**Background**

A builder of machine tools, which also services its machines under contract, needs an AC servo motor with a holding brake and a position encoder. It drives heavy feed axes, some of them through an oil-filled gearbox. A failed motor stops a machine, and the builder pays for the repair.

**Goals**

- 7.5 kW at 1500 rpm: 47.74 N m continuous, 119.36 N m peak, up to 3000 rpm.
- The shaft bears 1764 N across, at the middle of its projection, and 588 N along its axis. Calculated bearing life under both: at least 15,000 h at 1500 rpm.
- The brake holds 55 N m without power. It only holds; the drive does the stopping.
- Position to 20 bits a turn.
- The encoder can be replaced with the motor on its machine.
- Works cost below 800 euros.

**Constraints**

- 5,000 motors a year.
- Drive: 220 V class, 47.5 A continuous, 118.8 A peak, with 24 V for the brake, 5 V and RS-485 for the encoder, and a thermistor input.
- Mounting: flange 180 mm square, register 170 x 8 mm, four 15 mm holes on a 207 mm circle. The motor hangs on a metal plate 550 mm square.
- Shaft end: 42 mm, standing out 77 mm, with a 12 mm keyway open at the end and an M6 thread.
- Cables plug in from above: two MIL-DTL-5015 receptacles of shell 36, inserts 36-77 and 36-13.
- At most 500 mm long overall, 300 mm from the flange's lower edge to the top of the receptacles, and 52 kg.
- IP65, 0 to 40 °C, coolant mist outside and gearbox oil at the shaft.
- The maker is a motor works with machining, grinding, press, winding, moulding and paint shops, and regular suppliers of castings, forgings, profiles, sintered parts, cut plate and electronics.

---

### What the shaft asks for

At 1500 rpm, 47.74 N m x 157 rad/s is 7.5 kW. The flange limits the diameter, so torque must come from force on the rotor's surface. With a 106 mm stator bore and a 146 mm stack, 47.74 N m needs 47.74 / (2π x 0.053² x 0.146) = 18.5 kPa, and the peak needs 46 kPa. Surface magnets can give that without loading the rotor with current heat.

The side load acts 65 mm ahead of the front bearing's middle, and the bearings stand 262 mm apart. The front one carries 1764 x 327 / 262 = 2.2 kN, the rear one 0.44 kN. The shaft bears this: at the front circlip's 42.5 mm groove it bends by 1764 x 55.5 / 7536 = 13 MPa, and even four times that at the notch is far below the 250 MPa or so that C45 stands in rotating bending.

### Main choices

| Question | Chosen | Alternative, and why it loses |
|---|---|---|
| Winding | Twelve coils, one on each tooth | Distributed coils span a pole, 50 mm at mid-slot, and cross at the ends; here each spans a 15 mm tooth |
| Stator ring | Twelve segments, wound singly | In a closed ring, neighbouring coils leave about 0.2 mm between their liners, so no winding needle passes |
| Stator strip | 0.5 mm, 292 sheets | 0.35 mm loses less but takes 417 sheets of dearer strip; the cost aim decides |
| Housing | Aluminium, about 1.45 dm³, 3.9 kg | In cast iron 10.4 kg, which takes the motor to 49 kg, and it carries heat to the flange only about a quarter as well |
| Brake | Ahead of the rear bearing | Behind it, a 148 mm brake needs a second large housing; the encoder's cap has 114 mm inside |
| Encoder | Own bearings | A disc straight on the shaft shifts against its sensor as the housing grows |

### Torque from 47.5 amperes

Each coil has 41 turns of 1.7 mm wire. The four coils of a phase lie in parallel, so each carries 11.9 A, or 5.2 A/mm². I estimate 50 N m at 47.5 A and 120 N m at 118.8 A. The first is 1.05 N m/A, so at 3000 rpm the motor generates 1.05 x 314 / √3 = 190 V between lines. The winding's inductive drop under load comes on top, and must be worked out against the drive's 220 V.

Twelve slots and eight poles make cogging repeat every 15°. Two rows of magnets stand 7.5° apart, which cancels its first harmonic. At 3000 rpm a 98 g magnet pulls outward with 0.098 x 0.048 x 314² = 464 N. A 0.5 mm aramid band backs up the bond and sees about 16 MPa. It leaves 1 mm to the stator.

### Getting heat out, and keeping fits tight

Copper loss is 3 x 47.5² x 0.028 = 190 W cold, and more when warm. With iron and other losses I estimate 455 W, which brings the housing to 105 °C and the winding to 127 °C on the given plate. A thermistor on a coil's head trips the drive at 145 °C.

Aluminium grows away from steel, and this settles three joints:

- The housing is shrunk on the stator with 0.22 mm. At 105 °C, 0.22 - 165 x 11.4e-6 x 85 = 0.06 mm is left.
- An aluminium seat would open about 0.07 mm round the front bearing, so the flange is cast iron.
- The rear shield stays aluminium but has a steel sleeve, pressed in with 0.1 mm, of which 0.03 is left hot. Tolerances come off this and the stator's 0.06, and must be set to suit.

### Bearings and seals

The front bearing is a 6209, whose 45 mm bore passes the 42 mm shaft end. The outside thrust and 230 N of preload give 818 N along the axis. With the rotor's weight the equivalent load is about 2.75 kN. At a catalogue rating of 31.5 kN that makes (31.5 / 2.75)³ million turns, or about 17,000 h. The lighter 6009, at about 21 kN, would give 5,000 h.

A retainer locks the 6209. The rear 6307 slides in its sleeve against a wave spring, because the housing grows about 0.25 mm more than the shaft. The oil seal's sprung lip faces the gearbox. O-rings seal both spigots and the cap; at the spigots a 2.5 mm cord is squeezed to 2.04.

### A brake that holds when power fails

Eight springs press a lined disc between armature and counterplate. Each has 2 mm wire, a 10 mm mean diameter and 8 coils, so 20.4 N/mm; compressed by 12.5 mm it gives 255 N. Torque is 8 x 255 x 2 x 0.35 x 0.0556 = 79 N m, and 63 N m if friction falls to 0.28. The coil must pull more than 2040 N across a 0.2 mm gap; I estimate 3400 N hot and at 21.6 V.

### Encoder and leads

A glass disc has 2048 lines, and each is divided by 512: 2048 x 512 = 2²⁰. A steel leaf stops the body from turning but gives along the shaft.

The coils' tails are soldered to four copper hoops in a potted trough. Phase leads of 8 mm² run from there through a slot in the housing to the power receptacle. They go in after shrinking, or they would foul the housing. Slack in the box lets the receptacle lift 25 mm. Brake and encoder leads have loops that let both be unplugged with the cap drawn off.

### Pieces at 5,000 a year

| Pieces | Material | Process and what it asks |
|---|---|---|
| Front flange | Cast iron | Sand-cast, machined; ribs wide enough to feed the hub |
| Housing | 6063-T6 | Extruded: one section, so screws go into solid shoulders |
| Rear shield, encoder cap, connector box | A380 | Die-cast: even walls, draft |
| Shaft, brake hub, bearing sleeve | C45 | Turned; shaft ground, hub hobbed |
| Stator laminations | M400-50A | Lanced and stamped |
| Rotor laminations, brake disc | DC01 | Compound die; the rotor's flux is steady, so plain 1 mm sheet serves |
| Slot liners | PPSU | Die-cut, folded hot |
| Bobbins, busbar carrier | PPS-GF40 | Injection-moulded |
| Busbars | Copper | Cut from sheet, rolled |
| Balance rings | 304 | Cut from plate, bored |
| Brake body; armature, counterplate | S235 | Turned from bar; cut from plate and ground |
| Bearing retainer | S235 | Stamped, zinc plated |
| Brake spacers, springs, linings | 11SMnPb30, spring steel, phenolic | Turned; coiled; pressed hot |
| Encoder body, hub, leaf | 6061-T6, 303, 301 | Turned; turned; stamped |
| Encoder cover, board | PBT-GF30, FR4 | Moulded; etched |
| Box gasket, receptacle gaskets | FKM, NBR | Moulded; die-cut |
| Rating label | PET | Die-cut |

Magnets, bearings, seals, circlips, receptacles, plugs, screws, eye bolts, the hot-surface label and the code disc are bought.

### Closing the motor, and opening it again

The housing is shrunk over the wound stator, then wired and potted. The front bearing is locked in the flange and pressed on the shaft. The rotor then stands on its shaft end while the housing is lowered over it. Shield and brake follow, with the brake fed open so that its disc finds the hub.

The rear bearing then goes in through the open sleeve and is pressed on cold. I estimate 4 to 10 kN. That force must run down the shaft into an anvil; through the front bearing it would damage the balls. Encoder, cap and oil seal close the motor.

For a new encoder, four cap screws, a centre screw and two leaf screws come out. The new one is aligned electrically.

### Check against the brief

| Target | Verdict |
|---|---|
| 47.74 N m continuous | To be tested; estimate 50 N m |
| 119.36 N m peak | To be tested; estimate 120, under 1% in hand. Saturation and hot magnets must be worked out first, and the stack lengthened if they take more |
| 3000 rpm | To be tested; 190 V generated, drop under load to be added |
| Bearing life 15,000 h | Met by calculation, about 17,000 h; grease life at about 115 °C to be tested |
| Brake 55 N m | 63 N m by calculation at the lowest friction allowed for, if the springs, at 812 MPa, relax by less than 13% in the heat; that must be worked out, and release tested |
| 20 bits | Met in resolution; accuracy to be tested |
| Encoder replaced on the machine | Met: seven screws and two plugs |
| Length 500 mm, height 300 mm | Met: 442 and 270 mm |
| Mass 52 kg | Met: 43 kg by its volumes, against 46 specified |
| Mounting, shaft end, receptacles | Met: flange 180 mm, register 170 x 8, four 15 mm holes on 207; shaft 42 x 77 with open 12 mm keyway and M6; shell 36, inserts 36-77 and 36-13 |
| IP65, 0 to 40 °C | To be tested |
| 800 euros | Not costed; 0.5 mm strip, plain rotor sheet, the extrusion and die-castings serve it, but every piece must be priced before release |

Two things about this motor can hurt someone, and each has its remedy:

- The housing is too hot to touch at full load. It carries a hot-surface warning on top, behind the rating label, and the manual must ask for a guard wherever hands can reach it, open enough to let the cooling air through.
- Without lifting eyes, 43 kg would hang in a sling round the housing, which can slip. The housing's upper shoulders therefore take two M8 eye bolts, 140 mm behind the mounting face, over the centre of gravity. With the lifting legs at 45°, each bears 43 / (2 x cos 45°) = 30 kg, of about 95 allowed. Their threads end about 2 mm short of the stator's seat, so no coolant gets in there.

These weak spots stay open:

- Spline play lets the braked shaft turn 0.35 / 32 rad, or 0.6°. Above about half the brake's torque, the armature's 0.4 mm of play on its spacers adds 0.3°. The buyer must be asked whether an axis may move that much.
- The brake releases only until wear has opened its gap to about 0.36 mm; then it needs shorter spacers. Reaching it means drawing the rear bearing on a bench.
- The potted winding is replaced together with its housing; the builder, who pays for it, has yet to agree.
- The nitrile receptacle gaskets and screw seals stand about 100 °C, and the housing is estimated at 105. They must change to FKM, like the box gasket, and their seats must be measured.
- On the encoder cap, the receptacle's flange laps the wall by only 0.75 mm at the middle of each side. That joint is the first to test for IP65; if it leaks, the pedestal's 62 mm room must narrow over its whole depth, so that its core still draws out upward.

design.py (build123d, millimetres) builds the pieces and their assembly, and ends with product, the parts list, where each made piece names the folder of its shop programs. Its other words: bodies: what moves as one, the first standing still; joins: how the copies of a body hold; joints: a tree, each at 0 in the pose drawn; stops: copies that meet at the end of a range; springs: their two ends; cables: drawn only; order: each copy with the way it comes from, and how far; show: about six seconds of the product at work; stands: false if it is held, hung or bolted down; mounted: what a wall, door or bench holds; part_of: the larger machine; in_place: wound, tied or threaded where it sits; yearly: how many are made in a year; spec: the ratings, loads, sizes and flows of such a product; drives: what moves each axis; tools: tool points with their payload. Part 1 of 3:

FILE: design.py
"""AC servo motor, 7.5 kW at 1500 rpm, 180 mm flange, with holding brake and 20-bit encoder.

Round pieces are built about z, which points from the shaft's end to the encoder, with y up.
A name that ends in _AT is a distance behind the mounting face.
"""
from math import acos, atan2, cos, degrees, radians, sin, sqrt, tan

from build123d import *


# Front flange
FRAME, FLANGE_T, FLANGE_CORNER = 180, 22, 14
BOLT_CIRCLE, BOLT_HOLE = 207, 15
PILOT_D, PILOT_H = 170, 8
RIM_R, RIM_STEP_R, HUB_STEP_R, HUB_R, NOSE_STEP, NOSE_FLOOR = 79, 72.5, 50, 42, -3, 1.5
TIE_X, TIE_Y, TIE_HOLE = 81, 50.5, 11  # four M10 screws into the housing, one beside each corner
NOTCH_W, NOTCH_DEPTH = 18, 11
WELL_R, WEB_AT, FRONT_BOSS_R = 76, 9, 49.5  # hollow back
FLANGE_RIB, RIB_ROOT, RIB_DRAFT = 16, 3, 2  # its ribs are wide enough to feed the hub while the iron freezes
SPIGOT_H, SPIGOT_PLAY, LEAD_IN = 9, 0.08, 1
GROOVE_FROM, GROOVE_W, GROOVE_DEPTH, CORD = 2.5, 3.4, 2, 2.5  # O-ring grooves of both spigots
DOWEL_D, DOWEL_L, DOWEL_IN, DOWEL_HOLE = 4, 12, 7, 4.2  # ISO 2338 pins clock flange and shield

# Bearings and oil seal
SEAL_D, SEAL_W, SEAL_AT, SEAL_BACK_D = 72, 8, 5, 64  # DIN 3760 seal 45 x 72 x 8
FRONT_BORE, FRONT_OD, FRONT_W, FRONT_AT, FRONT_SHOULDER = 45, 85, 19, 17, 76  # bearing 6209, whose boss fits inside the coil heads
REAR_BORE, REAR_OD, REAR_W, REAR_AT = 35, 80, 21, 278  # bearing 6307
SLEEVE_D, SLEEVE_L, SLEEVE_FIT, SLEEVE_LIP_D = 85, 27.5, 0.1, 82  # its steel seat in the shield, still 0.04 tight at 100 C
SEAT_K5, SEAT_H7 = 0.01, 0.02  # shaft seats and housing bores over the bearing's size
RETAINER_D, RETAINER_T, RETAINER_R, RETAINER_GRIP, LUG_R = 106, 4, 47, 0.2, 5.5
RETAINER_AT = FRONT_AT + FRONT_W
REAR_WAVE, WAVE_SET, WAVES = (78.8, 71, 0.8, 3), 0.3, 4  # outside, bore, strip and room of the spring that preloads both bearings with 230 N
CIRCLIPS = {54: (51, 2, 5.3), 45: (42.5, 1.75, 4.7), 42: (39.5, 1.75, 4.5), 35: (33, 1.5, 3.9), 20: (19, 1.2, 2.6)}  # DIN 471: groove, thickness, width
CLIP_PLAY = 0.1

# Housing
HOUSING_L, HALF, SHOULDER, BARREL_R, EDGE_R = 242, 89, 58, 88, 3
FLUTE_R, FLUTE_TOP, RIB_TOP, RIB_FOOT, RIB_TIP, BAND_FOOT, BAND_HALF, BAND_X = 86, 39.5, 27, 21.5, 86.5, 16, 12, 88.5
STATOR_D, SHRINK_FIT, REAR_BORE_D = 165, 0.22, 162  # shrunk on at 180 C, the housing is still 0.06 tight at 105 C
TIE_THREAD, TIE_DRILL, REAR_TIE_THREAD, REAR_TIE_DRILL = 22, 28, 19, 24
LEAD_SLOT_AT, LEAD_SLOT_L, LEAD_SLOT_W, GROMMET_WALL, GROMMET_H = 217, 28, 54, 1.5, 8  # across the housing, under the connector box
EARTH_SPOT, LUG_W, LUG_L, LUG_T, LUG_BARREL, LOCK_WASHER = (24, -11), 10, 16, 1.1, 6.7, (10, 5.3, 0.6)  # DIN 46234 terminal in the box
EARTH_SEAT_W, EARTH_SEAT_DEPTH = 12, 0.3  # its seat is milled bright and masked from the paint
LABEL_AT, LABEL_L, LABEL_W, LABEL_T = 105, 44, 70, 0.2
WARNING_AT, WARNING_R = 150, 29  # hot-surface triangle with sides of 50, between the rating label and the box
EYE_AT, EYE_X, EYE_THREAD = 140, 45, (13.5, 15.5)  # two eye bolts over the centre of gravity; their holes stay 2 clear of the stator's seat
EYE_BOLT_D, EYE_SHANK, EYE_COLLAR_D, EYE_COLLAR_T, EYE_D, EYE_WIRE = 8, 13, 20, 6, 28, 8  # DIN 580 M8; the eye's diameter is taken at the middle of its wire
SHIELD_AT = FLANGE_T + HOUSING_L

# Rear shield
SHIELD_T, SHIELD_DRAFT, SHIELD_SEAT, SHIELD_SEAT_L = 15, 1.5, 8.5, 52
REAR_TIE_X, REAR_TIE_Y, REAR_TIE = 80, 49, 8  # four M8 screws, each in the middle of a shoulder of the housing
SHIELD_FLOOR, SHIELD_SKIRT, SHIELD_WEB, REAR_BOSS_R, REAR_BOSS_TOP = 9, 4, 5, 46, 39
POST_R, POST_D, POST_TOP = 46.5, 7, 44  # two posts carry the encoder's leaf
REGISTER_D, REGISTER_BORE, CAP_CORD, CAP_GROOVE_W, CAP_GROOVE_DEPTH = 128, 119, 2, 2.8, 1.5
CAP_AT = SHIELD_AT + SHIELD_T

# Encoder cap, connector box and receptacles
CAP_L, CAP_R, CAP_WALL, CAP_DRAFT = 86, 60.5, 3.5, 1.2
FIN_PITCH, FINS, FIN_TIP_R, FIN_TIP_W, FIN_ROOT_W = 360 / 26, 21, 64.5, 2.4, 4.4
COLLAR_R, COLLAR_H, EAR_R, EAR_D, EAR_T = 68.5, 16, 80, 13, 5  # foot of the cap
PEDESTAL_AT, PEDESTAL_TOP, PEDESTAL_FOOT = 326.5, 94.5, 45
PEDESTAL_W, PEDESTAL_CORNER = 68.5, 9
BOX_AT, BOX_W, BOX_H, BOX_CORNER, BOX_DRAFT = 222.5, 70.5, 48, 4, 1
BOX_ROOM_W, PEDESTAL_ROOM_W, BOX_BOSS, BOX_DECK, BOX_CORE_DRAFT, CORNER_CORE = 64, 62, 4.8, 3.5, 1.4, (4.5, 4.8)
BOSS_CORE, BOSS_THREAD, BOSS_DRILL, VAULT_R, VAULT_W, VAULT_L = 20, 12, 15, 62.5, 62, 69  # the pedestal's bosses are cored down to their threads
PLATE_W, PLATE_T, PLATE_CORNER, PLATE_PITCH = 63.5, 6, 6, 49.2  # flange and M4 holes of MIL-DTL-5015 shell 36
SHELL_D, SHELL_PITCH, SHELL_H, SHELL_LIP_D, SHELL_BORE = 57.15, 25.4 / 16, 41, 54, 48  # MIL-DTL-5015 coupling thread 2 1/4-16 UN
SHELL_TAIL_D, SHELL_TAIL, INSERT_D, INSERT_TOP, INSERT_RIB, BARREL_L, PIN_TOP = 50, 10, 44, 14, 3, 9, 32
POWER_PIN, BRAKE_PIN, SIGNAL_PIN = (5.7, 8), (2.4, 3.8), (1.6, 2.6)  # contact and crimp barrel, sizes 4, 12 and 16
POWER_RING, OUTER_RING, INNER_RING = 14, 16, 7.5  # circles of the contacts in inserts 36-77 (seven of size 4) and 36-13 (two of size 12, fifteen of size 16)
PIN_ANGLES = {"U": 0, "V": 60, "T2": 120, "PE": 180, "W": 240, "spare": 300}  # round T1 in the middle
GASKET_T, GASKET_GAP, WASHER_D, WASHER_BORE = 1, 0.8, 9, 4.3  # ISO 7089 washers in the gaskets stop the squeeze at a fifth
SEAL_WASHER = (8.4, 4.5, 1)  # bonded seals under the receptacles' screws
BOX_FOOT = HALF + GASKET_GAP
POWER_FOOT, SIGNAL_FOOT = BOX_FOOT + BOX_H + GASKET_GAP, PEDESTAL_TOP + GASKET_GAP

# Stator: twelve segments, each wound alone with 41 turns in six layers; the four coils of a phase lie in parallel, in star.
# 0.028 ohm a phase; 47.5 A give 50 N m and 118.8 A give 120 N m. On its 550 mm plate at 40 C, 455 W of losses bring the housing to about 105 C and the winding to 127 C.
STACK_AT, STACK_L, STATOR_SHEET, TEETH = 50, 146, 0.5, 12
STATOR_BORE, TOOTH_W, SHOE_BACK, SHOE_TIP, SLOT_FLOOR, SLOT_MOUTH = 106, 15, 55.5, 54.2, 72.5, 3
JOINT_GAP, TONGUE_R, TONGUE_W, TONGUE_L = 0.02, 78.85, 6.5, 1.5  # a lanced tongue joins two segments, and leaves a web of 0.5 on each side
LOCK_THREAD, LOCK_L, LOCK_GROOVE_W, LOCK_FLOOR = 6, 10, 6.1, 78.5  # set screw under the label, and its groove along the stack
LINER_T, LINER_GAP, BOBBIN_T, BOBBIN_H, BOBBIN_WALL, BOBBIN_LIPS, BOBBIN_R = 0.25, 0.1, 2.5, 13.5, 1.5, (23, 33), 75.85
WIRE_D, COIL_HEADS, TAIL_ANGLE = 1.7, (7.5, 10.5), 7  # a head's build at the bore and at the yoke
THERMISTOR_SIZE, THERMISTOR_R, THERMISTOR_ANGLE = (3, 8, 2), 58.5, 60  # on the head of a coil
BAR_T, BAR_H, TANG_W, TANG_H, FORK_W, HOOP_START = 1.5, 5, 5, 7.5, 10, 85
BAR_R = {"star": 55.9, "U": 60.6, "V": 65.3, "W": 70}
FORK_ANGLE = {"U": 90, "V": 103, "W": 77}  # each lead passes through the openings of the hoops outside it
LEAD_D, THIN_LEAD_D = 4.7, 1.3  # PTFE wire of 8 and 0.25 mm2
FERRULE_D, FERRULE_L, FERRULE_FROM, FERRULE_H, FORK_PLAY = 4.9, 8, 63.5, 4.75, 0.05
CARRIER_T, CARRIER_H, CARRIER_PLAY, CARRIER_SKIRT, CARRIER_WALL, CARRIER_RIB = 1.5, 10.5, 0.15, 3, 1.4, (1.2, 2)
TROUGH_IN, TROUGH_OUT = BAR_R["star"] - BAR_T / 2 - CARRIER_PLAY, BOBBIN_R + CARRIER_PLAY
STACK_END = STACK_AT + STACK_L
CARRIER_AT = STACK_END + BOBBIN_H
BAR_AT = CARRIER_AT + CARRIER_T

# Rotor: eight crowned poles in two rows, skewed against cogging
POLES, SKEW, CORE_D, ROTOR_SHEET, CORE_FIT = 8, 7.5, 91, 1, 0.06
MAGNET_T, MAGNET_EDGE, MAGNET_ARC, POLE_RIB_W, POLE_RIB_H, BAND_T = 6, 3, 42.6, 1.6, 1, 0.5
BALANCE_D, BALANCE_T, BALANCE_HOLES, BALANCE_HOLE, BALANCE_CIRCLE = 100, 6, 12, 8, 80
ROW_L = STACK_L / 2

# Shaft
SHAFT_D, SHAFT_OUT, SHAFT_CHAMFER, SHAFT_STEP_AT = 42, 77, 2, 1
KEY_W, KEY_H, KEYWAY_DEPTH, KEYWAY_L = 12, 8, 5, 64  # DIN 6885 keyway, open at the end
END_THREAD, END_DEPTH, TAIL_THREAD, TAIL_DEPTH = 6, 16, 5, 12
COLLAR_D, CORE_SEAT, CORE_KEY_W, CORE_KEY_DEPTH = 57, 54, 10, 4
HUB_SEAT, HUB_AT, HUB_L, HUB_KEY_L, HUB_KEY_AT, KEY_P9 = 42, 207, 30, 28, 222.5, 0.03
TAIL_D, TAIL_AT, RELIEF_W, RELIEF_DEPTH = 12, 304, 2.5, 0.3

# Brake: eight springs of 255 N on two faces at 55.6 mm hold 79 N m at the lining's least friction of 0.35, and still 63 N m at 0.28.
# At 120 C and 21.6 V the coil pulls 3400 N across the new gap, and overcomes the springs until wear has opened the gap to 0.36.
BRAKE_D, BRAKE_BORE, BRAKE_L, BRAKE_PILOT_H, BRAKE_SCREW_R = 148, 46, 30, 2, 53
POCKET_IN, POCKET_OUT, POCKET_DEPTH, BRAKE_LEAD_D, HEADER_IN, HEADER_HOLE = 42, 59, 21, 4, 4, 9
HEADER_W, HEADER_T, HEADER_H, HEADER_CORNER, HEADER_WALL, NOSE_L, BRAKE_PLUG_L = 7, 5, 17, 1.5, 0.6, 6, 14  # Micro-Fit 3.0, two poles
BARB_H, BARB_AT, LATCH_W, LATCH_T = 0.6, 3.5, 2.4, 0.7  # its latch
BRAKE_GAP, COUNTER_T, PLATE_BORE, DUST_BAND_T, DUST_BAND_LAP = 0.2, 5.7, 72, 1, 4
ARMATURE_D, ARMATURE_BORE, ARMATURE_T, ARMATURE_RECESS = 146, 56, 9.6, 5
DISC_D, DISC_T, LINING_BORE, LINING_T = 121, 3, 101, 1.5
MODULE, SPLINES, SPLINE_PLAY = 2, 32, 0.35
SPRING_R, SPRING_D, SPRING_WIRE, SPRING_COILS, SPRING_L, SPRING_FREE, SPRING_HOLE = 66.5, 12, 2, 8, 24, 36.5, 12.5
SPACER_D, SPACER_BORE, SPACER_PLAY = 10, 6.4, 0.4
BRAKE_THREAD, BRAKE_DRILL, COUNTERSINK_D = 13, 17, 13.5  # four ISO 10642 screws M6
HUB_KEYWAY = HUB_SEAT / 2 + KEY_H - KEYWAY_DEPTH + 0.3
DIAGONALS = (45, 135, 225, 315)
SPRING_ANGLES = [a + side for a in DIAGONALS for side in (-30, 30)]
POLE_FACE_AT = SHIELD_AT + SHIELD_FLOOR - BRAKE_L
ARMATURE_AT = POLE_FACE_AT - BRAKE_GAP - ARMATURE_T
DISC_AT = ARMATURE_AT - LINING_T - DISC_T
COUNTER_AT = DISC_AT - LINING_T - COUNTER_T
SPACER_L = POLE_FACE_AT - COUNTER_AT - COUNTER_T
HEADER_SPOT, HEADER_AT = (0, BRAKE_SCREW_R), POLE_FACE_AT + BRAKE_L - HEADER_IN

# Encoder: a glass disc with line, index and commutation tracks on its own bearings, read by a reflective sensor under the board
ENCODER_D, ENCODER_H, ENCODER_PAD_D, ENCODER_LIP, ENCODER_LIP_D, CHAMBER_D = 62, 24.5, 50, 2, 29, 48
SMALL_BORE, SMALL_OD, SMALL_W, GLUE_GAP = 20, 32, 7, 0.03  # two bearings 6804, bonded into the body
SMALL_WAVE = (31.6, 28.8, 0.3, 1.5)  # a spring between their outer rings preloads them back to back with 30 N
SPINDLE_FRONT, SPINDLE_COLLAR_D, SPINDLE_FLANGE_D, SPINDLE_SEAT, SPINDLE_WEB, CENTRE_HOLE = -2.5, 23, 30, 10, 4, 10
CODE_D, CODE_BORE, CODE_T, CODE_SEAT = 44, 16, 1, 20.5
LEAF_T, LEAF_IN, LEAF_OUT, LEAF_TAB, LEAF_SCREW_R = 0.3, 27, 33, 8, 20.5
BOARD_D, BOARD_T, BOARD_SCREW_R, BOARD_ANGLES = 61, 1.6, 27.5, (30, 150, 270)
COVER_WALL, COVER_ROOM, COVER_SKIRT, COVER_POST, COVER_ANGLES = 1.8, 7, 5, 5, (0, 180)
SOCKET_W, SOCKET_L, SOCKET_H, SOCKET_MOUTH = 14, 9.4, 6.3, 28  # DuraClik, five poles
PLUG_W, PLUG_L, PLUG_H, PLUG_IN, PLUG_PITCH, PLUG_GRIP = 11.8, 9, 4.8, 6.5, 2, 0.06
SMALL_PITCH = SMALL_W + SMALL_WAVE[-1]
SMALL_END = ENCODER_LIP + SMALL_PITCH + SMALL_W
ENCODER_AT = SHIELD_AT + POST_TOP + LEAF_T
BOARD_TOP_AT = ENCODER_AT + ENCODER_H + BOARD_T
SHAFT_END_AT = ENCODER_AT + SPINDLE_SEAT

TAP_DRILL = {2.5: 2.05, 3: 2.5, 4: 3.3, 5: 4.2, 6: 5, 8: 6.8, 10: 8.5}
LUG_THREAD, EAR_THREAD, SMALL_THREAD = (12, 16), (10.5, 12.5), (7, 9)  # depths of thread and drill
CLEARANCE = {2.5: 2.7, 3: 3.4, 4: 4.5, 5: 5.5, 6: 6.6, 8: 9}
ON_BASE = (Align.CENTER, Align.CENTER, Align.MIN)


def polar(radius, angle):
    return radius * cos(radians(angle)), radius * sin(radians(angle))


def circle_of(radius, angles=DIAGONALS):
    return [polar(radius, angle) for angle in angles]


def lean(depth, angle):
    """How far a drafted wall moves over that depth."""
    return depth * tan(radians(angle))


TIES, REAR_TIES = ([(x, y), (-y, x), (-x, -y), (y, -x)] for x, y in ((TIE_X, TIE_Y), (REAR_TIE_X, REAR_TIE_Y)))
DOWEL = (TIE_X, -TIE_Y)
COIL_ANGLES = {phase: [(k + 3 * n) * 360 / TEETH for n in range(TEETH // 3)] for k, phase in enumerate("UVW")}
PLATE_HOLES = [(x * PLATE_PITCH / 2, y * PLATE_PITCH / 2) for x, y in ((1, 1), (-1, 1), (-1, -1), (1, -1))]
POWER_PINS = {**{name: polar(POWER_RING, angle) for name, angle in PIN_ANGLES.items()}, "T1": (0, 0)}
BRAKE_PINS = circle_of(OUTER_RING, (210, 150))
SIGNAL_PINS = circle_of(INNER_RING, (72, 144, 0, 216, 288)) + circle_of(OUTER_RING, (180, *range(-120, 121, 30)))


# Sketches and features that several pieces share

def outline(points, plane=Plane.XY):
    """A closed outline; a third number rounds that corner."""
    with BuildSketch(plane) as sketch:
        Polygon(*[p[:2] for p in points], align=None)
        for x, y, radius in (p for p in points if len(p) == 3):
            fillet(sketch.vertices().sort_by_distance((x, y, 0))[0], radius)
    return sketch.sketch


def turned(points):
    """The solid that a half section of (radius, z) points sweeps about z."""
    with BuildPart() as solid:
        revolve(outline(points, Plane.XZ), Axis.Z)
    return solid.part


def drafted(sketch, amount, angle):
    """A prism whose walls lean in by that angle as they leave the sketch, or out if it is negative."""
    base = sketch.face()
    way = base.normal_at() * (1 if amount > 0 else -1)
    with BuildPart() as prism:
        extrude(base, amount)
        walls = [face for face in prism.faces() if abs(face.normal_at().dot(way)) < 0.01]
        draft(walls, Plane(base.center(), z_dir=way), angle)
    return prism.part


def annulus(outer, inner, z=0):
    with BuildSketch(Plane.XY.offset(z)) as sketch:
        Circle(outer / 2)
        Circle(inner / 2, mode=Mode.SUBTRACT)
    return sketch.sketch


def blind_hole(d, depth, thread=None, thread_depth=0):
    """A drilled hole from z = 0 downward with its point, and its thread at the major diameter."""
    mouth = [(thread / 2, 0), (thread / 2, -thread_depth), (d / 2, -thread_depth)] if thread else [(d / 2, 0)]
    return turned([(0, 0), *mouth, (d / 2, -depth), (0, -depth - lean(d / 2, 20))])


def tapped(thread, thread_depth, depth):
    return blind_hole(TAP_DRILL[thread], depth, thread, thread_depth)


def facing_front(z):
    """Where holes start that are drilled from the shaft's side."""
    return Location((0, 0, z), (0, 180, 0))


def spigot_contour(d, face, way, width=GROOVE_W, depth=GROOVE_DEPTH):
    """The outside of a spigot from its root to its end, with O-ring groove and lead-in."""
    r = (d - SPIGOT_PLAY) / 2
    steps = [(r, 0), (r, GROOVE_FROM), (r - depth, GROOVE_FROM), (r - depth, GROOVE_FROM + width), (r, GROOVE_FROM + width),
             (r, SPIGOT_H - LEAD_IN), (r - LEAD_IN / 2, SPIGOT_H)]
    return [(x, face + way * z) for x, z in steps]


def frame_outline(z=0):
    """Section of housing and shield: a barrel with four flat shoulders, clear of the mounting bolts."""
    with BuildSketch(Plane.XY.offset(z)) as sketch:
        RectangleRounded(2 * HALF, 2 * SHOULDER, EDGE_R)
        RectangleRounded(2 * SHOULDER, 2 * HALF, EDGE_R)
        Circle(BARREL_R)
        fillet([v for v in sketch.vertices() if abs(Vector(v).length - BARREL_R) < 0.01], EDGE_R)
    return sketch.sketch


def spline_outline(root_r, tip_r, thicker):
    """Involute teeth of 20 degrees, drawn so much thicker than half the pitch."""
    pitch_r = MODULE * SPLINES / 2
    base_r = pitch_r * cos(radians(20))

    def half_angle(r):
        pressure = acos(min(base_r / r, 1))
        return 90 / SPLINES + degrees(thicker / 2 / pitch_r + tan(radians(20)) - radians(20) - tan(pressure) + pressure)

    with BuildSketch() as sketch:
        with BuildLine():
            for middle in (360 * k / SPLINES for k in range(SPLINES)):
                rising, falling = ([polar(r, middle + side * half_angle(r)) for r in (root_r, pitch_r, tip_r)] for side in (-1, 1))
                ThreePointArc(*rising)
                Line(rising[2], falling[2])
                ThreePointArc(*falling)
                Line(falling[0], polar(root_r, middle + 360 / SPLINES - half_angle(root_r)))
        make_face()
    return sketch.sketch


def slot_outline():
    """A stator slot about the x axis: mouth, shoe tip, shoe root, the corner at the tooth, and the middle of its floor."""
    half = 180 / TEETH
    corners = [Vector(x, TOOTH_W / 2).rotate(Axis.Z, -half) for x in (SHOE_BACK, SLOT_FLOOR)]
    side = [(STATOR_BORE / 2 - 2, -SLOT_MOUTH / 2), (SHOE_TIP, -SLOT_MOUTH / 2), *[(p.X, p.Y) for p in corners]]
    return outline([*side, (SLOT_FLOOR / cos(radians(half)), 0), *[(x, -y) for x, y in side[::-1]]])


def toothed_ring():
    """The stator's section, with the groove for the set screw behind the upper tooth."""
    with BuildSketch() as sketch:
        add(annulus(STATOR_D + SHRINK_FIT, STATOR_BORE))
        with PolarLocations(0, TEETH, 180 / TEETH):
            add(slot_outline(), mode=Mode.SUBTRACT)
        with Locations((0, LOCK_FLOOR)):
            RectangleRounded(LOCK_GROOVE_W, LOCK_L, 0.5, align=(Align.CENTER, Align.MIN), mode=Mode.SUBTRACT)
    return sketch.sketch


def earth_seat(spot):
    """The outline round the earth lug, whose barrel points toward +y."""
    with BuildSketch() as sketch:
        with Locations((spot[0], spot[1] + (LUG_L - 3) / 2)):
            SlotCenterToCenter(LUG_L - 3, EARTH_SEAT_W, rotation=90)
    return sketch.sketch


def box_outline(plane, width, corner):
    with BuildSketch(plane) as sketch:
        RectangleRounded(width, width, corner)
    return sketch.sketch


def bossed_square(width, plane=Plane.XY):
    """The room inside box and pedestal: a square with a screw boss in each corner."""
    edge, boss = width / 2, PLATE_PITCH / 2 - BOX_BOSS
    corner = [(edge, boss, 2.5), (boss, boss, BOX_BOSS), (boss, edge, 2.5)]
    quarters = [[(x, y, r), (-y, x, r), (-x, -y, r), (y, -x, r)] for x, y, r in corner]
    return outline([point[k] for k in range(4) for point in quarters], plane)


# Frame

def flange_rib():
    """It runs along x from the bearing's boss to the rim, with round roots on the web."""
    foot = FLANGE_RIB / 2 + lean(FLANGE_T - WEB_AT, RIB_DRAFT)
    side = [(foot + RIB_ROOT, WEB_AT - 1), (foot + RIB_ROOT, WEB_AT), (foot, WEB_AT, RIB_ROOT), (FLANGE_RIB / 2, FLANGE_T, 2)]
    with BuildPart() as rib:
        add(Plane.YZ.offset(FRONT_BOSS_R - 4) * outline(side + [(-y, *more) for y, *more in side[::-1]]))
        extrude(amount=WELL_R - FRONT_BOSS_R + 6, dir=(1, 0, 0))
    return rib.part


def make_front_flange():
    """Its origin lies in the mounting face, which stays bright."""
    boss_top, seal_back = RETAINER_AT - RETAINER_GRIP, SEAL_AT + SEAL_W
    seat_r, spigot_end = (FRONT_OD + SEAT_H7) / 2, FLANGE_T + SPIGOT_H
    with BuildPart() as flange:
        with BuildSketch():
            RectangleRounded(FRAME, FRAME, FLANGE_CORNER)
        extrude(amount=FLANGE_T)
        add(turned([(0, -PILOT_H), (PILOT_D / 2 - LEAD_IN, -PILOT_H), (PILOT_D / 2, LEAD_IN - PILOT_H), (PILOT_D / 2, 0), (0, 0)]))
        add(turned([(0, FLANGE_T), *spigot_contour(STATOR_D, FLANGE_T, 1), (FRONT_BOSS_R, spigot_end), (FRONT_BOSS_R, boss_top), (0, boss_top)]))
        # Stepped recess between the pilot's rim and the seal's hub
        add(turned([(RIM_R + 0.8, -PILOT_H - 1), (RIM_R - 0.2, NOSE_STEP, 1.5), (RIM_STEP_R + 0.4, NOSE_STEP, 1.5), (RIM_STEP_R - 0.4, NOSE_FLOOR, 2),
                    (HUB_STEP_R + 0.4, NOSE_FLOOR, 2), (HUB_STEP_R - 0.4, NOSE_STEP, 1.5), (HUB_R + 0.4, NOSE_STEP, 1.5), (HUB_R - 0.6, -PILOT_H - 1)]), mode=Mode.SUBTRACT)
        # Hollow back round the bearing's boss, with four ribs that end in the retainer's lugs
        add(turned([(FRONT_BOSS_R - 1.2, boss_top + 1), (FRONT_BOSS_R, WEB_AT, 3), (WELL_R - 0.8, WEB_AT, 3), (WELL_R + 0.4, boss_top + 1)]), mode=Mode.SUBTRACT)
        with PolarLocations(0, 4, 45):
            add(flange_rib())
        with Locations((0, 0, WEB_AT - 1)), PolarLocations(RETAINER_R, 4, 45):
            Cone(LUG_R + 1.2, LUG_R, boss_top - WEB_AT + 1, align=ON_BASE)
        # Seal seat and bearing seat
        add(turned([(0, -PILOT_H), (SEAL_D / 2 + LEAD_IN, -PILOT_H), (SEAL_D / 2, 2 * LEAD_IN - PILOT_H), (SEAL_D / 2, seal_back), (SEAL_BACK_D / 2, seal_back),
                    (SEAL_BACK_D / 2, FRONT_AT - 2), (FRONT_SHOULDER / 2, FRONT_AT - 2), (FRONT_SHOULDER / 2, FRONT_AT), (seat_r, FRONT_AT),
                    (seat_r, boss_top - LEAD_IN), (seat_r + LEAD_IN, boss_top), (0, boss_top)]), mode=Mode.SUBTRACT)
        # Mounting holes, and notches for the housing screws
        with PolarLocations(BOLT_CIRCLE / 2, 4, 45):
            Hole(BOLT_HOLE / 2)
        with BuildSketch():
            with PolarLocations(0, 4), Locations((TIE_X + NOTCH_W / 2, TIE_Y)):
                SlotCenterToCenter(NOTCH_W, NOTCH_W)
        extrude(amount=NOTCH_DEPTH, mode=Mode.SUBTRACT)
        with Locations(*TIES):
            Hole(TIE_HOLE / 2)
        with Locations((*DOWEL, FLANGE_T)):
            add(blind_hole(DOWEL_HOLE, DOWEL_IN), mode=Mode.SUBTRACT)
        with Locations((0, 0, boss_top)), PolarLocations(RETAINER_R, 4, 45):
            add(tapped(4, *LUG_THREAD), mode=Mode.SUBTRACT)
    return flange.part


def housing_section():
    """The extruded outside: two flutes and a rib above and below the middle band of each side."""
    def on_floor(y):
        return sqrt(FLUTE_R ** 2 - y ** 2), y

    upper = [(BAND_X, BAND_HALF, 4), (*on_floor(BAND_FOOT), 1), (*on_floor(RIB_FOOT - 0.5), 1), (RIB_TIP, RIB_FOOT, 1.5), (RIB_TIP, RIB_TOP, 2.5),
             (*on_floor(RIB_TOP), 1), (*on_floor(FLUTE_TOP), 1.5), (HALF + 2, FLUTE_TOP)]
    side = outline([(x, -y, *r) for x, y, *r in upper[::-1]] + upper)
    with BuildSketch() as sketch:
        add(frame_outline())
        with PolarLocations(0, 2):
            add(side, mode=Mode.SUBTRACT)
        fillet([v for v in sketch.vertices() if abs(abs(v.X) - HALF) < 0.01 and abs(abs(v.Y) - FLUTE_TOP) < 0.01], 1.5)
    return sketch.sketch


def make_housing():
    """Its origin is on the axis, at the flange's back."""
    seat_r, rear_r, shoulder = STATOR_D / 2, REAR_BORE_D / 2, STACK_END - FLANGE_T
    top = Plane(origin=(0, HALF, -FLANGE_T), x_dir=(0, 0, 1), z_dir=(0, 1, 0))
    with BuildPart() as housing:
        extrude(housing_section(), HOUSING_L)
        # Stator seat with its shoulder, and the bore for the shield's spigot
        add(turned([(0, 0), (seat_r + 0.6, 0), (seat_r, 1.5), (seat_r, shoulder), (rear_r, shoulder), (rear_r, HOUSING_L - 1.5), (rear_r + 0.6, HOUSING_L), (0, HOUSING_L)]),
            mode=Mode.SUBTRACT)
        with Locations(*TIES), Locations(facing_front(0)):
            add(tapped(10, TIE_THREAD, TIE_DRILL), mode=Mode.SUBTRACT)
        with Locations((0, 0, HOUSING_L)), Locations(*REAR_TIES):
            add(tapped(REAR_TIE, REAR_TIE_THREAD, REAR_TIE_DRILL), mode=Mode.SUBTRACT)
        with Locations(Pos(*DOWEL) * facing_front(0), Pos(*DOWEL, HOUSING_L)):
            add(blind_hole(DOWEL_D, DOWEL_IN + 3), mode=Mode.SUBTRACT)
        # Lead slot, and threads for the box, the earth lug and the stator's set screw
        with BuildSketch(top):
            with Locations((LEAD_SLOT_AT, 0)):
                SlotOverall(LEAD_SLOT_W, LEAD_SLOT_L, rotation=90)
            with Locations((BOX_AT, 0)), Locations(*PLATE_HOLES):
                Circle(4 / 2)
            with Locations((BOX_AT, 0)), Locations(EARTH_SPOT):
                Circle(5 / 2)
            with Locations((LABEL_AT, 0)):
                Circle(LOCK_THREAD / 2)
        extrude(amount=-HALF / 2, mode=Mode.SUBTRACT)
        extrude(top * earth_seat((BOX_AT + EARTH_SPOT[0], EARTH_SPOT[1])), -EARTH_SEAT_DEPTH, mode=Mode.SUBTRACT)
        # Blind threads for the eye bolts
        with Locations(top), Locations((EYE_AT, EYE_X), (EYE_AT, -EYE_X)):
            add(tapped(EYE_BOLT_D, *EYE_THREAD), mode=Mode.SUBTRACT)
    return housing.part


def shield_pocket():
    left, right, low, high = SHOULDER - 3, HALF - SHIELD_SKIRT, SHIELD_SKIRT - SHOULDER, TIE_Y - NOTCH_W / 2 - SHIELD_SKIRT
    with BuildSketch(Plane.XY.offset(SHIELD_T)) as sketch:
        Polygon((left, low), (right, low), (right, high), (left, high), align=None)
        Circle(WELL_R + SHIELD_SKIRT - 0.5, mode=Mode.SUBTRACT)
        fillet(sketch.vertices(), 2.5)
    with BuildPart() as pocket:
        add(drafted(sketch.sketch, SHIELD_WEB - SHIELD_T, 3))
        fillet(pocket.faces().sort_by(Axis.Z)[0].edges(), 1)
    return pocket.part


def screw_seat():
    with BuildPart() as seat:
        with BuildSketch(Plane.XY.offset(SHIELD_SEAT)):
            with Locations((TIE_X + NOTCH_W / 2, TIE_Y + NOTCH_W / 2)):
                RectangleRounded(SHIELD_SEAT_L, 2 * NOTCH_W, NOTCH_W / 2)
        extrude(amount=SHIELD_T, taper=-3)
        fillet(seat.faces().sort_by(Axis.Z)[0].edges(), 0.6)
    return seat.part


def make_rear_shield():
    """Its origin is on the axis, at the housing's end."""
    seat_r, seat_end, lip_r = SLEEVE_D / 2, SHIELD_FLOOR + SLEEVE_L, SLEEVE_LIP_D / 2
    register_end = SHIELD_T + SPIGOT_H
    with BuildPart() as shield:
        add(drafted(frame_outline(), SHIELD_T, SHIELD_DRAFT))
        add(turned([(0, 0), *spigot_contour(REAR_BORE_D, 0, -1), (0, -SPIGOT_H)]))
        # Register for the cap, and the bearing's boss
        add(turned([(0, SHIELD_FLOOR), (REGISTER_BORE / 2, SHIELD_FLOOR), *spigot_contour(REGISTER_D, SHIELD_T, 1, CAP_GROOVE_W, CAP_GROOVE_DEPTH), (REGISTER_BORE / 2, register_end),
                    (REGISTER_BORE / 2 - 0.5, SHIELD_T, 1), (REAR_BOSS_R + 0.8, SHIELD_T, 1), (REAR_BOSS_R, REAR_BOSS_TOP, 2), (0, REAR_BOSS_TOP)]))
        with Locations((0, 0, SHIELD_T)), PolarLocations(POST_R, 2):
            Cone(POST_D / 2 + lean(POST_TOP - SHIELD_T, SHIELD_DRAFT), POST_D / 2, POST_TOP - SHIELD_T, align=ON_BASE)
        # Room for the brake, and the sleeve's seat with a lip that lets the bearing pass
        add(turned([(0, -SPIGOT_H), (WELL_R + 0.2, -SPIGOT_H), (WELL_R - 0.6, SHIELD_FLOOR, 0.8), (seat_r + 0.6, SHIELD_FLOOR), (seat_r, SHIELD_FLOOR + 0.6),
                    (seat_r, seat_end), (lip_r, seat_end), (lip_r, REAR_BOSS_TOP), (0, REAR_BOSS_TOP)]), mode=Mode.SUBTRACT)
        # Pockets in the back keep the walls even
        with PolarLocations(0, 4):
            add(shield_pocket(), mode=Mode.SUBTRACT)
        # Seats of the housing screws
        with PolarLocations(0, 4):
            add(screw_seat(), mode=Mode.SUBTRACT)
        with Locations(*REAR_TIES):
            Hole(CLEARANCE[REAR_TIE] / 2)
        with PolarLocations(BRAKE_SCREW_R, 4, 45):
            Hole(CLEARANCE[6] / 2)
        with Locations(HEADER_SPOT):
            Hole(HEADER_HOLE / 2)
        with Locations(Pos(*DOWEL) * facing_front(0)):
            add(blind_hole(DOWEL_HOLE, DOWEL_IN), mode=Mode.SUBTRACT)
        with Locations((0, 0, SHIELD_T)), PolarLocations(EAR_R, 4, 45):
            add(tapped(5, *EAR_THREAD), mode=Mode.SUBTRACT)
        with Locations((0, 0, POST_TOP)), PolarLocations(POST_R, 2):
            add(tapped(3, *SMALL_THREAD), mode=Mode.SUBTRACT)
    return shield.part


def make_bearing_sleeve():
    """The floating bearing slides in it, and its mouth centres the brake, which shuts it in against the shield's lip."""
    with BuildPart() as sleeve:
        extrude(annulus(SLEEVE_D + SLEEVE_FIT, REAR_OD + SEAT_H7), SLEEVE_L)
        chamfer(sleeve.edges().filter_by(GeomType.CIRCLE), 0.5)
    return sleeve.part


PEDESTAL = Plane(origin=(0, PEDESTAL_TOP, PEDESTAL_AT - CAP_AT), x_dir=(0, 0, 1), z_dir=(0, 1, 0))
CAP_ROOM = [(0, 0), (REGISTER_D / 2 + 0.6, 0), (REGISTER_D / 2, 1.5), (REGISTER_D / 2, SPIGOT_H + 0.5), (CAP_R - CAP_WALL + lean(CAP_L - COLLAR_H, CAP_DRAFT), SPIGOT_H + 0.5),
            (CAP_R - CAP_WALL, CAP_L - CAP_WALL, 2), (0, CAP_L - CAP_WALL)]


def fin_section(z):
    grow = lean(CAP_L - z, CAP_DRAFT)
    root, tip, barrel = FIN_ROOT_W / 2 + grow / 2, FIN_TIP_W / 2 + grow / 2, CAP_R + grow
    side = [(barrel - 2.5, root + 1.5), (barrel - 0.5, root + 1.5), (barrel, root, 1.2), (FIN_TIP_R + grow, tip, 1)]
    return outline([(x, -y, *r) for x, y, *r in side] + side[::-1], Plane.XY.offset(z))


def pedestal_room():
    return drafted(bossed_square(PEDESTAL_ROOM_W, PEDESTAL), PEDESTAL_FOOT - PEDESTAL_TOP - 2, BOX_CORE_DRAFT)


def cap_vault():
    """The room rises a little under the pedestal, so that its bosses end in thin floors."""
    with BuildSketch(Plane.XY.offset(SPIGOT_H)) as sketch:
        Circle(VAULT_R)
        Rectangle(VAULT_W, FRAME, align=(Align.CENTER, Align.MIN), mode=Mode.INTERSECT)
    return drafted(sketch.sketch, VAULT_L, CAP_DRAFT)


def make_encoder_cap():
    """Its origin is on the axis, at the shield's back."""
    rise = PEDESTAL_TOP - PEDESTAL_FOOT
    with BuildPart() as cap:
        add(turned([(0, 0), (COLLAR_R + 0.5, 0), (COLLAR_R, COLLAR_H - 1, 2), (CAP_R + lean(CAP_L - COLLAR_H, CAP_DRAFT), COLLAR_H + 1), (CAP_R, CAP_L, 2), (0, CAP_L)]))
        with BuildSketch():
            with PolarLocations(EAR_R - EAR_D / 2, 4, 45):
                SlotCenterToCenter(EAR_D, EAR_D)
        extrude(amount=EAR_T, taper=3)
        fin = loft([fin_section(COLLAR_H - 2), fin_section(CAP_L)], mode=Mode.PRIVATE)
        with PolarLocations(0, FINS, -90 - (FINS - 1) / 2 * FIN_PITCH, FINS * FIN_PITCH):
            add(fin)
        add(drafted(box_outline(PEDESTAL, PEDESTAL_W, PEDESTAL_CORNER), -rise, -BOX_DRAFT))
        # Room for the encoder and the way up to the receptacle
        add(turned(CAP_ROOM), mode=Mode.SUBTRACT)
        add([cap_vault(), pedestal_room()], mode=Mode.SUBTRACT)
        with PolarLocations(EAR_R, 4, 45):
            Hole(CLEARANCE[5] / 2)
        with Locations(PEDESTAL), Locations(*PLATE_HOLES), Locations((0, 0, -BOSS_CORE)):
            Cone(CLEARANCE[4] / 2, CLEARANCE[4] / 2 + lean(BOSS_CORE, 2), BOSS_CORE, align=ON_BASE, mode=Mode.SUBTRACT)
            add(tapped(4, BOSS_THREAD, BOSS_DRILL), mode=Mode.SUBTRACT)
    return cap.part


def box_room():
    with BuildPart() as room:
        add(drafted(bossed_square(BOX_ROOM_W), BOX_H - BOX_DECK, BOX_CORE_DRAFT))
        fillet(room.faces().sort_by(Axis.Z)[-1].edges(), 1)
    return room.part


def corner_core():
    """Under the deck, a screw's hole runs on toward the corner and keeps the walls even."""
    with BuildSketch(Plane.XY.offset(BOX_H - BOX_DECK)) as sketch:
        with Locations((PLATE_PITCH / sqrt(2) + CORNER_CORE[0] / 2, 0)):
            SlotCenterToCenter(*CORNER_CORE)
    return drafted(sketch.sketch, BOX_DECK - BOX_H, -BOX_CORE_DRAFT)


def make_connector_box():
    """It stands on z = 0; its four screws pass through to the housing."""
    with BuildPart() as box:
        add(drafted(box_outline(Plane.XY.offset(BOX_H), BOX_W, BOX_CORNER), -BOX_H, -BOX_DRAFT))
        # Room for the leads, and the deck's opening
        add(box_room(), mode=Mode.SUBTRACT)
        with Locations((0, 0, BOX_H - BOX_DECK)):
            Cone(SHELL_TAIL_D / 2 + 0.6, SHELL_TAIL_D / 2 + 0.3, BOX_DECK, align=ON_BASE, mode=Mode.SUBTRACT)
            with Locations(*PLATE_HOLES):
                Cone(CLEARANCE[4] / 2 + lean(BOX_DECK, BOX_CORE_DRAFT), CLEARANCE[4] / 2, BOX_DECK, align=ON_BASE, mode=Mode.SUBTRACT)
        with PolarLocations(0, 4, 45):
            add(corner_core(), mode=Mode.SUBTRACT)
    return box.part


def make_box_gasket():
    """Its collar lines the lead slot; its window leaves the earth lug's seat free."""
    with BuildPart() as gasket:
        with BuildSketch():
            RectangleRounded(BOX_W + 1.5, BOX_W + 1.5, BOX_CORNER + 1)
            with Locations(*PLATE_HOLES):
                Circle(WASHER_D / 2 - 0.1, mode=Mode.SUBTRACT)
            add(earth_seat(EARTH_SPOT), mode=Mode.SUBTRACT)
        extrude(amount=GASKET_T)
        for wall, mode in ((0, Mode.ADD), (GROMMET_WALL, Mode.SUBTRACT)):
            with BuildSketch(Plane.XY.offset(GASKET_T)):
                with Locations((LEAD_SLOT_AT - BOX_AT, 0)):
                    SlotOverall(LEAD_SLOT_W - 2 * wall, LEAD_SLOT_L - 2 * wall, rotation=90)
            extrude(amount=-GASKET_T - GROMMET_H, mode=mode)
    return gasket.part


def make_receptacle_gasket():
    with BuildPart() as gasket:
        with BuildSketch():
            RectangleRounded(PLATE_W + 2, PLATE_W + 2, PLATE_CORNER)
            Circle(SHELL_TAIL_D / 2 + 0.3, mode=Mode.SUBTRACT)
            with Locations(*PLATE_HOLES):
                Circle(WASHER_D / 2 - 0.1, mode=Mode.SUBTRACT)
        extrude(amount=GASKET_T)
    return gasket.part


def make_rating_label():
    with BuildPart() as label:
        with BuildSketch():
            RectangleRounded(LABEL_L, LABEL_W, 2)
        extrude(amount=LABEL_T)
    return label.part


def make_bearing_retainer():
    with BuildPart() as retainer:
        extrude(annulus(RETAINER_D, FRONT_SHOULDER), RETAINER_T)
        with PolarLocations(RETAINER_R, 4, 45):
            Hole(CLEARANCE[4] / 2)
    return retainer.part


# Stator

def make_stator_lamination():
    """Twelve segments, lanced apart but for the webs that keep the sheet whole until the stack is bonded."""
    with BuildSketch() as joint:
        Rectangle(TONGUE_W, TONGUE_L)
        with Locations((0, -JOINT_GAP)):
            Rectangle(TONGUE_W - 2 * JOINT_GAP, TONGUE_L, mode=Mode.SUBTRACT)
    with BuildPart() as lamination:
        with BuildSketch():
            add(toothed_ring())
            with PolarLocations(TONGUE_R, TEETH, 180 / TEETH):
                add(joint.sketch, mode=Mode.SUBTRACT)
        extrude(amount=STATOR_SHEET)
    return lamination.part


def slot_edge(x, inset):
    """How far a segment reaches beside its tooth's middle at x, less that inset from the middle of the slot."""
    return lean(x, 180 / TEETH) - inset / cos(radians(180 / TEETH))


def liner_corners(inset):
    """Round one side of a coil: along yoke, tooth and shoe, and folded over the finished coil to part it from the next phase."""
    inner, outer, flank, end, fold = SHOE_BACK + inset, SLOT_FLOOR - inset, TOOTH_W / 2 + inset, SLOT_FLOOR - 2 * LINER_T, 2 * LINER_T - inset
    return [(outer, slot_edge(SLOT_FLOOR - LINER_T, LINER_GAP)), (outer, flank, fold), (inner, flank, fold), (inner, slot_edge(inner, LINER_GAP + inset), fold),
            (end, slot_edge(end, LINER_GAP + inset))]


def make_slot_liner():
    """It stands out between the lips of both bobbins, which it locates."""
    with BuildPart() as liner:
        extrude(outline(liner_corners(0) + liner_corners(LINER_T)[::-1]), STACK_L + 2 * BOBBIN_T, dir=(0, 0, 1))
    return liner.part


def make_bobbin():
    """A saddle on the end of the tooth that lies along x; two lips keep the coil's head."""
    with BuildPart() as bobbin:
        with Locations(((SHOE_BACK + SLOT_FLOOR) / 2, 0)):
            Box(SLOT_FLOOR - SHOE_BACK + BOBBIN_WALL, TOOTH_W, BOBBIN_T, align=ON_BASE)
        fillet(bobbin.edges().filter_by(Axis.X).group_by(Axis.Z)[-1], 1.8)
        for x, width in zip((SHOE_BACK - BOBBIN_WALL / 2, SLOT_FLOOR + BOBBIN_WALL / 2), BOBBIN_LIPS):
            with BuildSketch(mode=Mode.PRIVATE) as lip:
                with Locations((x, 0)):
                    RectangleRounded(BOBBIN_WALL, width, 0.5)
            add(drafted(lip.sketch, BOBBIN_H, 0.7))
    return bobbin.part


def tail_places(phase):
    """Where a coil's start and end rise against the outside of its phase bar and of the star bar, seen along its tooth."""
    return [polar(BAR_R[bar] + (BAR_T + WIRE_D) / 2, side * TAIL_ANGLE) for bar, side in ((phase, 1), ("star", -1))]

def make_coil(phase):
    """The winding on the tooth that lies along x; z = 0 is the front of the stack."""
    length, top, liner = STACK_L + 2 * BOBBIN_T, BAR_AT + TANG_H - STACK_AT, make_slot_liner()
    with BuildPart() as coil:
        for x, head in zip((SHOE_BACK + LINER_T, SLOT_FLOOR - LINER_T), COIL_HEADS):
            with BuildSketch(Plane.YZ.offset(x)):
                with Locations((0, STACK_L / 2)):
                    RectangleRounded(2 * slot_edge(x, LINER_GAP + LINER_T), length + 2 * head, head - 0.5)
        loft()
        with Locations((0, 0, STACK_L / 2)):
            Box(STATOR_D, TOOTH_W + 2 * LINER_T, length, mode=Mode.SUBTRACT)
        with Locations((0, 0, -BOBBIN_T), Pos(0, 0, STACK_L + BOBBIN_T) * Rot(180, 0, 0)):
            add(liner, mode=Mode.SUBTRACT)
        with BuildSketch(Plane.XY.offset(top)):
            with Locations(*tail_places(phase)):
                Circle(WIRE_D / 2)
        extrude(amount=STACK_L + 2 * BOBBIN_T - top)
    return coil.part


def radial(radius, angle, z):
    """A place on the busbar ring whose z points away from the axis, and whose x runs along the shaft."""
    return Plane(origin=(*polar(radius, angle), z), x_dir=(0, 0, 1), z_dir=(*polar(1, angle), 0)).location


def notch(width):
    """A round-bottomed slot for a place from radial(), open to the rear."""
    with BuildPart() as slot:
        with BuildSketch():
            with Locations((width, 0)):
                SlotCenterToCenter(2 * width, width)
        extrude(amount=2 * BAR_T, both=True)
    return slot.part


def make_busbar_carrier():
    """A trough that sits on the rear bobbins; low ribs centre the hoops and leave their tangs free."""
    (rib_w, rib_h), bore, rim = CARRIER_RIB, TROUGH_IN - CARRIER_WALL, TROUGH_OUT + CARRIER_WALL
    with BuildPart() as carrier:
        add(turned([(bore - 0.1, 0), (bore + 0.05, CARRIER_H), (TROUGH_IN - 0.15, CARRIER_H), (TROUGH_IN, CARRIER_T), (TROUGH_OUT, CARRIER_T), (TROUGH_OUT + 0.15, CARRIER_H),
                    (rim - 0.05, CARRIER_H), (rim + 0.15, -CARRIER_SKIRT), (TROUGH_OUT + 0.1, -CARRIER_SKIRT), (TROUGH_OUT, 0)]))
        for phase in "UVW":
            outside = 2 * (BAR_R[phase] - CARRIER_PLAY) - BAR_T
            extrude(annulus(outside, outside - 2 * rib_w, CARRIER_T), rib_h)
        # Holes for the coils' tails, and notches for the leads
        for phase, angles in COIL_ANGLES.items():
            with PolarLocations(0, len(angles), angles[0]), Locations(*tail_places(phase)):
                Hole(WIRE_D / 2 + 0.1)
        with Locations(*[radial(rim, angle, CARRIER_T + FERRULE_H) for angle in FORK_ANGLE.values()]):
            add(notch(FERRULE_D), mode=Mode.SUBTRACT)
    return carrier.part


def hoop_ears(phase):
    """Angle and width of what stands up from a busbar, in turn along its hoop: a tang for each tail, and a phase's fork."""
    if phase == "star":
        ears = [(a - TAIL_ANGLE, TANG_W) for angles in COIL_ANGLES.values() for a in angles]
    else:
        ears = [(a + TAIL_ANGLE, TANG_W) for a in COIL_ANGLES[phase]] + [(FORK_ANGLE[phase], FORK_W)]
    return sorted(((angle - HOOP_START) % 360 + HOOP_START, width) for angle, width in ears)


def hoop_spans(phase):
    """Start, end and height of a busbar's hoop, then of each ear."""
    ears = [(angle - degrees(width / 2 / BAR_R[phase]), angle + degrees(width / 2 / BAR_R[phase]), TANG_H) for angle, width in hoop_ears(phase)]
    return [(ears[0][0], ears[-1][1], BAR_H), *ears]


def make_busbar(phase):
    """An open hoop of copper strip; the tails are soldered to its tangs from the rear, and its lead's ferrule lies in the fork."""
    inner, outer = BAR_R[phase] - BAR_T / 2, BAR_R[phase] + BAR_T / 2
    with BuildPart() as bar:
        for start, end, height in hoop_spans(phase):
            revolve(outline([(inner, 0), (outer, 0), (outer, height), (inner, height)], Plane.XZ.rotated((0, 0, start))), Axis.Z, end - start)
        if phase in FORK_ANGLE:
            with Locations(radial(BAR_R[phase], FORK_ANGLE[phase], FERRULE_H)):
                add(notch(FERRULE_D + FORK_PLAY), mode=Mode.SUBTRACT)
    return bar.part


def ferrule_start(phase):
    return min(BAR_R[phase] - BAR_T, FERRULE_FROM)


def ferrule_place(phase):
    return radial(ferrule_start(phase), FORK_ANGLE[phase], FERRULE_H)


def make_busbar_potting():
    """It fills the carrier to the brim, 1.5 over every tang, and takes the pull of the leads; z = 0 is the carrier's floor."""
    with BuildPart() as potting:
        extrude(annulus(2 * TROUGH_OUT, 2 * TROUGH_IN), CARRIER_H - CARRIER_T)
        add([Pos(0, 0, -CARRIER_T) * make_busbar_carrier(), *[make_busbar(phase) for phase in BAR_R]], mode=Mode.SUBTRACT)
        for phase, angles in COIL_ANGLES.items():
            with PolarLocations(0, len(angles), angles[0]), Locations(*tail_places(phase)):
                Cylinder(WIRE_D / 2 + 0.05, TANG_H, align=ON_BASE, mode=Mode.SUBTRACT)
            with Locations(ferrule_place(phase)):
                Cylinder(FERRULE_D / 2 + FORK_PLAY, TROUGH_OUT - TROUGH_IN, align=ON_BASE, mode=Mode.SUBTRACT)
    return potting.part


# Rotor

def clip_groove(d, z, way):
    """A circlip's groove in a shaft of diameter d; the clip bears at z, and the groove runs on from there."""
    groove, thickness, _ = CIRCLIPS[d]
    return annulus(d + 2, groove, z), way * (thickness + CLIP_PLAY)


SHAFT_GROOVES = [(FRONT_BORE, FRONT_AT, -1), (CORE_SEAT, STACK_END + BALANCE_T, 1), (HUB_SEAT, HUB_AT + HUB_L, 1), (REAR_BORE, REAR_AT + REAR_W, 1)]
SHAFT_RELIEFS = [(FRONT_BORE, RETAINER_AT, -1), (CORE_SEAT, STACK_AT - BALANCE_T, 1), (HUB_SEAT, HUB_AT, 1), (REAR_BORE, REAR_AT, 1)]


def make_shaft():
    """Its origin lies in the mounting face."""
    front, rear, hub, tail = (FRONT_BORE + SEAT_K5) / 2, (REAR_BORE + SEAT_K5) / 2, (HUB_SEAT - 0.02) / 2, (TAIL_D - 0.02) / 2
    collar_end = STACK_AT - BALANCE_T
    with BuildPart() as shaft:
        add(turned([(0, -SHAFT_OUT), (SHAFT_D / 2 - SHAFT_CHAMFER, -SHAFT_OUT), (SHAFT_D / 2, SHAFT_CHAMFER - SHAFT_OUT), (SHAFT_D / 2, SHAFT_STEP_AT),
                    (front - 0.8, SHAFT_STEP_AT), (front, SHAFT_STEP_AT + 2.5), (front, RETAINER_AT), (COLLAR_D / 2, RETAINER_AT), (COLLAR_D / 2, collar_end),
                    (CORE_SEAT / 2, collar_end), (CORE_SEAT / 2, HUB_AT - 3), (CORE_SEAT / 2 - 0.8, HUB_AT), (hub, HUB_AT), (hub, REAR_AT - 0.5), (hub - 0.5, REAR_AT),
                    (rear, REAR_AT), (rear, TAIL_AT - LEAD_IN), (rear - LEAD_IN, TAIL_AT), (tail, TAIL_AT), (tail, SHAFT_END_AT - 0.5), (tail - 0.5, SHAFT_END_AT),
                    (0, SHAFT_END_AT)]))
        # Circlip grooves, and reliefs at the ground shoulders
        for groove in SHAFT_GROOVES:
            extrude(*clip_groove(*groove), mode=Mode.SUBTRACT)
        for d, z, way in SHAFT_RELIEFS:
            extrude(annulus(d + 2, d - 2 * RELIEF_DEPTH, z), way * RELIEF_W, mode=Mode.SUBTRACT)
        # Output keyway underneath; keyways for the core and the brake's hub on top
        keyways = [(-1, SHAFT_D / 2 - KEYWAY_DEPTH, -SHAFT_OUT, 2 * KEYWAY_L, KEY_W), (1, HUB_SEAT / 2 - KEYWAY_DEPTH, HUB_KEY_AT, HUB_KEY_L, KEY_W - KEY_P9),
                   (1, CORE_SEAT / 2 - CORE_KEY_DEPTH, (STACK_AT + HUB_AT) / 2, HUB_AT - STACK_AT + CORE_KEY_W, CORE_KEY_W)]
        for side, floor, middle, length, width in keyways:
            with BuildSketch(Plane(origin=(0, side * floor, middle), x_dir=(0, 0, 1), z_dir=(0, side, 0))):
                SlotOverall(length, width)
            extrude(amount=KEY_H, mode=Mode.SUBTRACT)
        for end, thread, depth in ((facing_front(-SHAFT_OUT), END_THREAD, END_DEPTH), (Pos(0, 0, SHAFT_END_AT), TAIL_THREAD, TAIL_DEPTH)):
            with Locations(end):
                add(tapped(thread, depth, depth + 4), mode=Mode.SUBTRACT)
                add(turned([(0, 0), (thread / 2 + 0.5, 0), (0, -lean(thread / 2 + 0.5, 60))]), mode=Mode.SUBTRACT)
    return shaft.part


def make_rotor_lamination():
    """Its tab runs in the shaft's keyway; the ribs between the magnets stand half the skew aside, so that a flipped stack gives the second row."""
    with BuildPart() as lamination:
        with BuildSketch():
            Circle(CORE_D / 2)
            with PolarLocations(CORE_D / 2, POLES, (360 / POLES + SKEW) / 2):
                Rectangle(2 * POLE_RIB_H, POLE_RIB_W)
            Circle((CORE_SEAT - CORE_FIT) / 2, mode=Mode.SUBTRACT)
            with Locations((0, CORE_SEAT / 2)):
                RectangleRounded(CORE_KEY_W - 0.1, 2 * (CORE_KEY_DEPTH - 0.5), 0.5)
        extrude(amount=ROTOR_SHEET)
    return lamination.part


def make_magnet():
    r, half = CORE_D / 2, MAGNET_ARC / 2
    with BuildPart() as magnet:
        with BuildSketch():
            with BuildLine():
                seat = ThreePointArc(polar(r, -half), (r, 0), polar(r, half))
                crown = ThreePointArc(polar(r + MAGNET_EDGE, -half), (r + MAGNET_T, 0), polar(r + MAGNET_EDGE, half))
                Line(seat @ 0, crown @ 0)
                Line(seat @ 1, crown @ 1)
            make_face()
        extrude(amount=ROW_L)
    return magnet.part


def make_ring(outer, inner, height):
    """Magnet band, brake coil, lining, spring and the washers are plain rings."""
    with BuildPart() as ring:
        extrude(annulus(outer, inner), height)
    return ring.part


def make_magnet_band():
    return make_ring(CORE_D + 2 * (MAGNET_T + BAND_T), CORE_D + 2 * MAGNET_T, STACK_L)


def make_balance_ring():
    with BuildPart() as ring:
        extrude(annulus(BALANCE_D, CORE_SEAT - CORE_FIT), BALANCE_T)
        chamfer(ring.edges().filter_by(GeomType.CIRCLE).group_by(SortBy.RADIUS)[0], 0.5)
        with PolarLocations(BALANCE_CIRCLE / 2, BALANCE_HOLES):
            Hole(BALANCE_HOLE / 2)
    return ring.part


# Brake

def make_brake_body():
    """The pot magnet; z = 0 is its pole face. Its pilot enters the rear bearing's sleeve and backs the wave spring."""
    pilot_r, pilot_end = (REAR_OD - SPIGOT_PLAY) / 2, BRAKE_L + BRAKE_PILOT_H
    with BuildPart() as body:
        add(turned([(BRAKE_BORE / 2, 0), (BRAKE_D / 2 - 0.5, 0), (BRAKE_D / 2, 0.5), (BRAKE_D / 2, BRAKE_L - LEAD_IN), (BRAKE_D / 2 - LEAD_IN, BRAKE_L),
                    (pilot_r, BRAKE_L), (pilot_r, pilot_end - 0.5), (pilot_r - 0.5, pilot_end), (BRAKE_BORE / 2, pilot_end)]))
        extrude(annulus(2 * POCKET_OUT, 2 * POCKET_IN), POCKET_DEPTH, mode=Mode.SUBTRACT)
        with Locations(*[polar(SPRING_R, angle) for angle in SPRING_ANGLES]):
            Cylinder(SPRING_HOLE / 2, SPRING_L - BRAKE_GAP, align=ON_BASE, mode=Mode.SUBTRACT)
        with Locations(facing_front(0)), PolarLocations(SPRING_R, 4, 45):
            add(tapped(6, BRAKE_THREAD, BRAKE_DRILL), mode=Mode.SUBTRACT)
        with Locations((0, 0, POCKET_DEPTH)), PolarLocations(BRAKE_SCREW_R, 4, 45):
            Cylinder(6 / 2, BRAKE_L, align=ON_BASE, mode=Mode.SUBTRACT)
        # The coil's leads pass through the back to their socket
        with Locations((*HEADER_SPOT, POCKET_DEPTH)):
            Cylinder(BRAKE_LEAD_D / 2, BRAKE_L, align=ON_BASE, mode=Mode.SUBTRACT)
        with BuildSketch(Plane.XY.offset(BRAKE_L)):
            with Locations(HEADER_SPOT):
                RectangleRounded(HEADER_W + 0.1, HEADER_T + 0.1, HEADER_CORNER + 0.05)
        extrude(amount=-HEADER_IN, mode=Mode.SUBTRACT)
    return body.part


def make_brake_coil():
    return make_ring(2 * POCKET_OUT - 0.2, 2 * POCKET_IN + 0.2, POCKET_DEPTH - 1)


def make_brake_spring():
    return make_ring(SPRING_D, SPRING_D - 2 * SPRING_WIRE, SPRING_L)


def make_brake_spacer():
    """Each set is faced to its lined disc, which sets the brake's gap within 0.03; a shorter set takes up wear."""
    with BuildPart() as spacer:
        extrude(annulus(SPACER_D, SPACER_BORE), SPACER_L)
        chamfer(spacer.edges().filter_by(GeomType.CIRCLE).group_by(SortBy.RADIUS)[-1].sort_by(Axis.Z)[-1], 0.4)
    return spacer.part
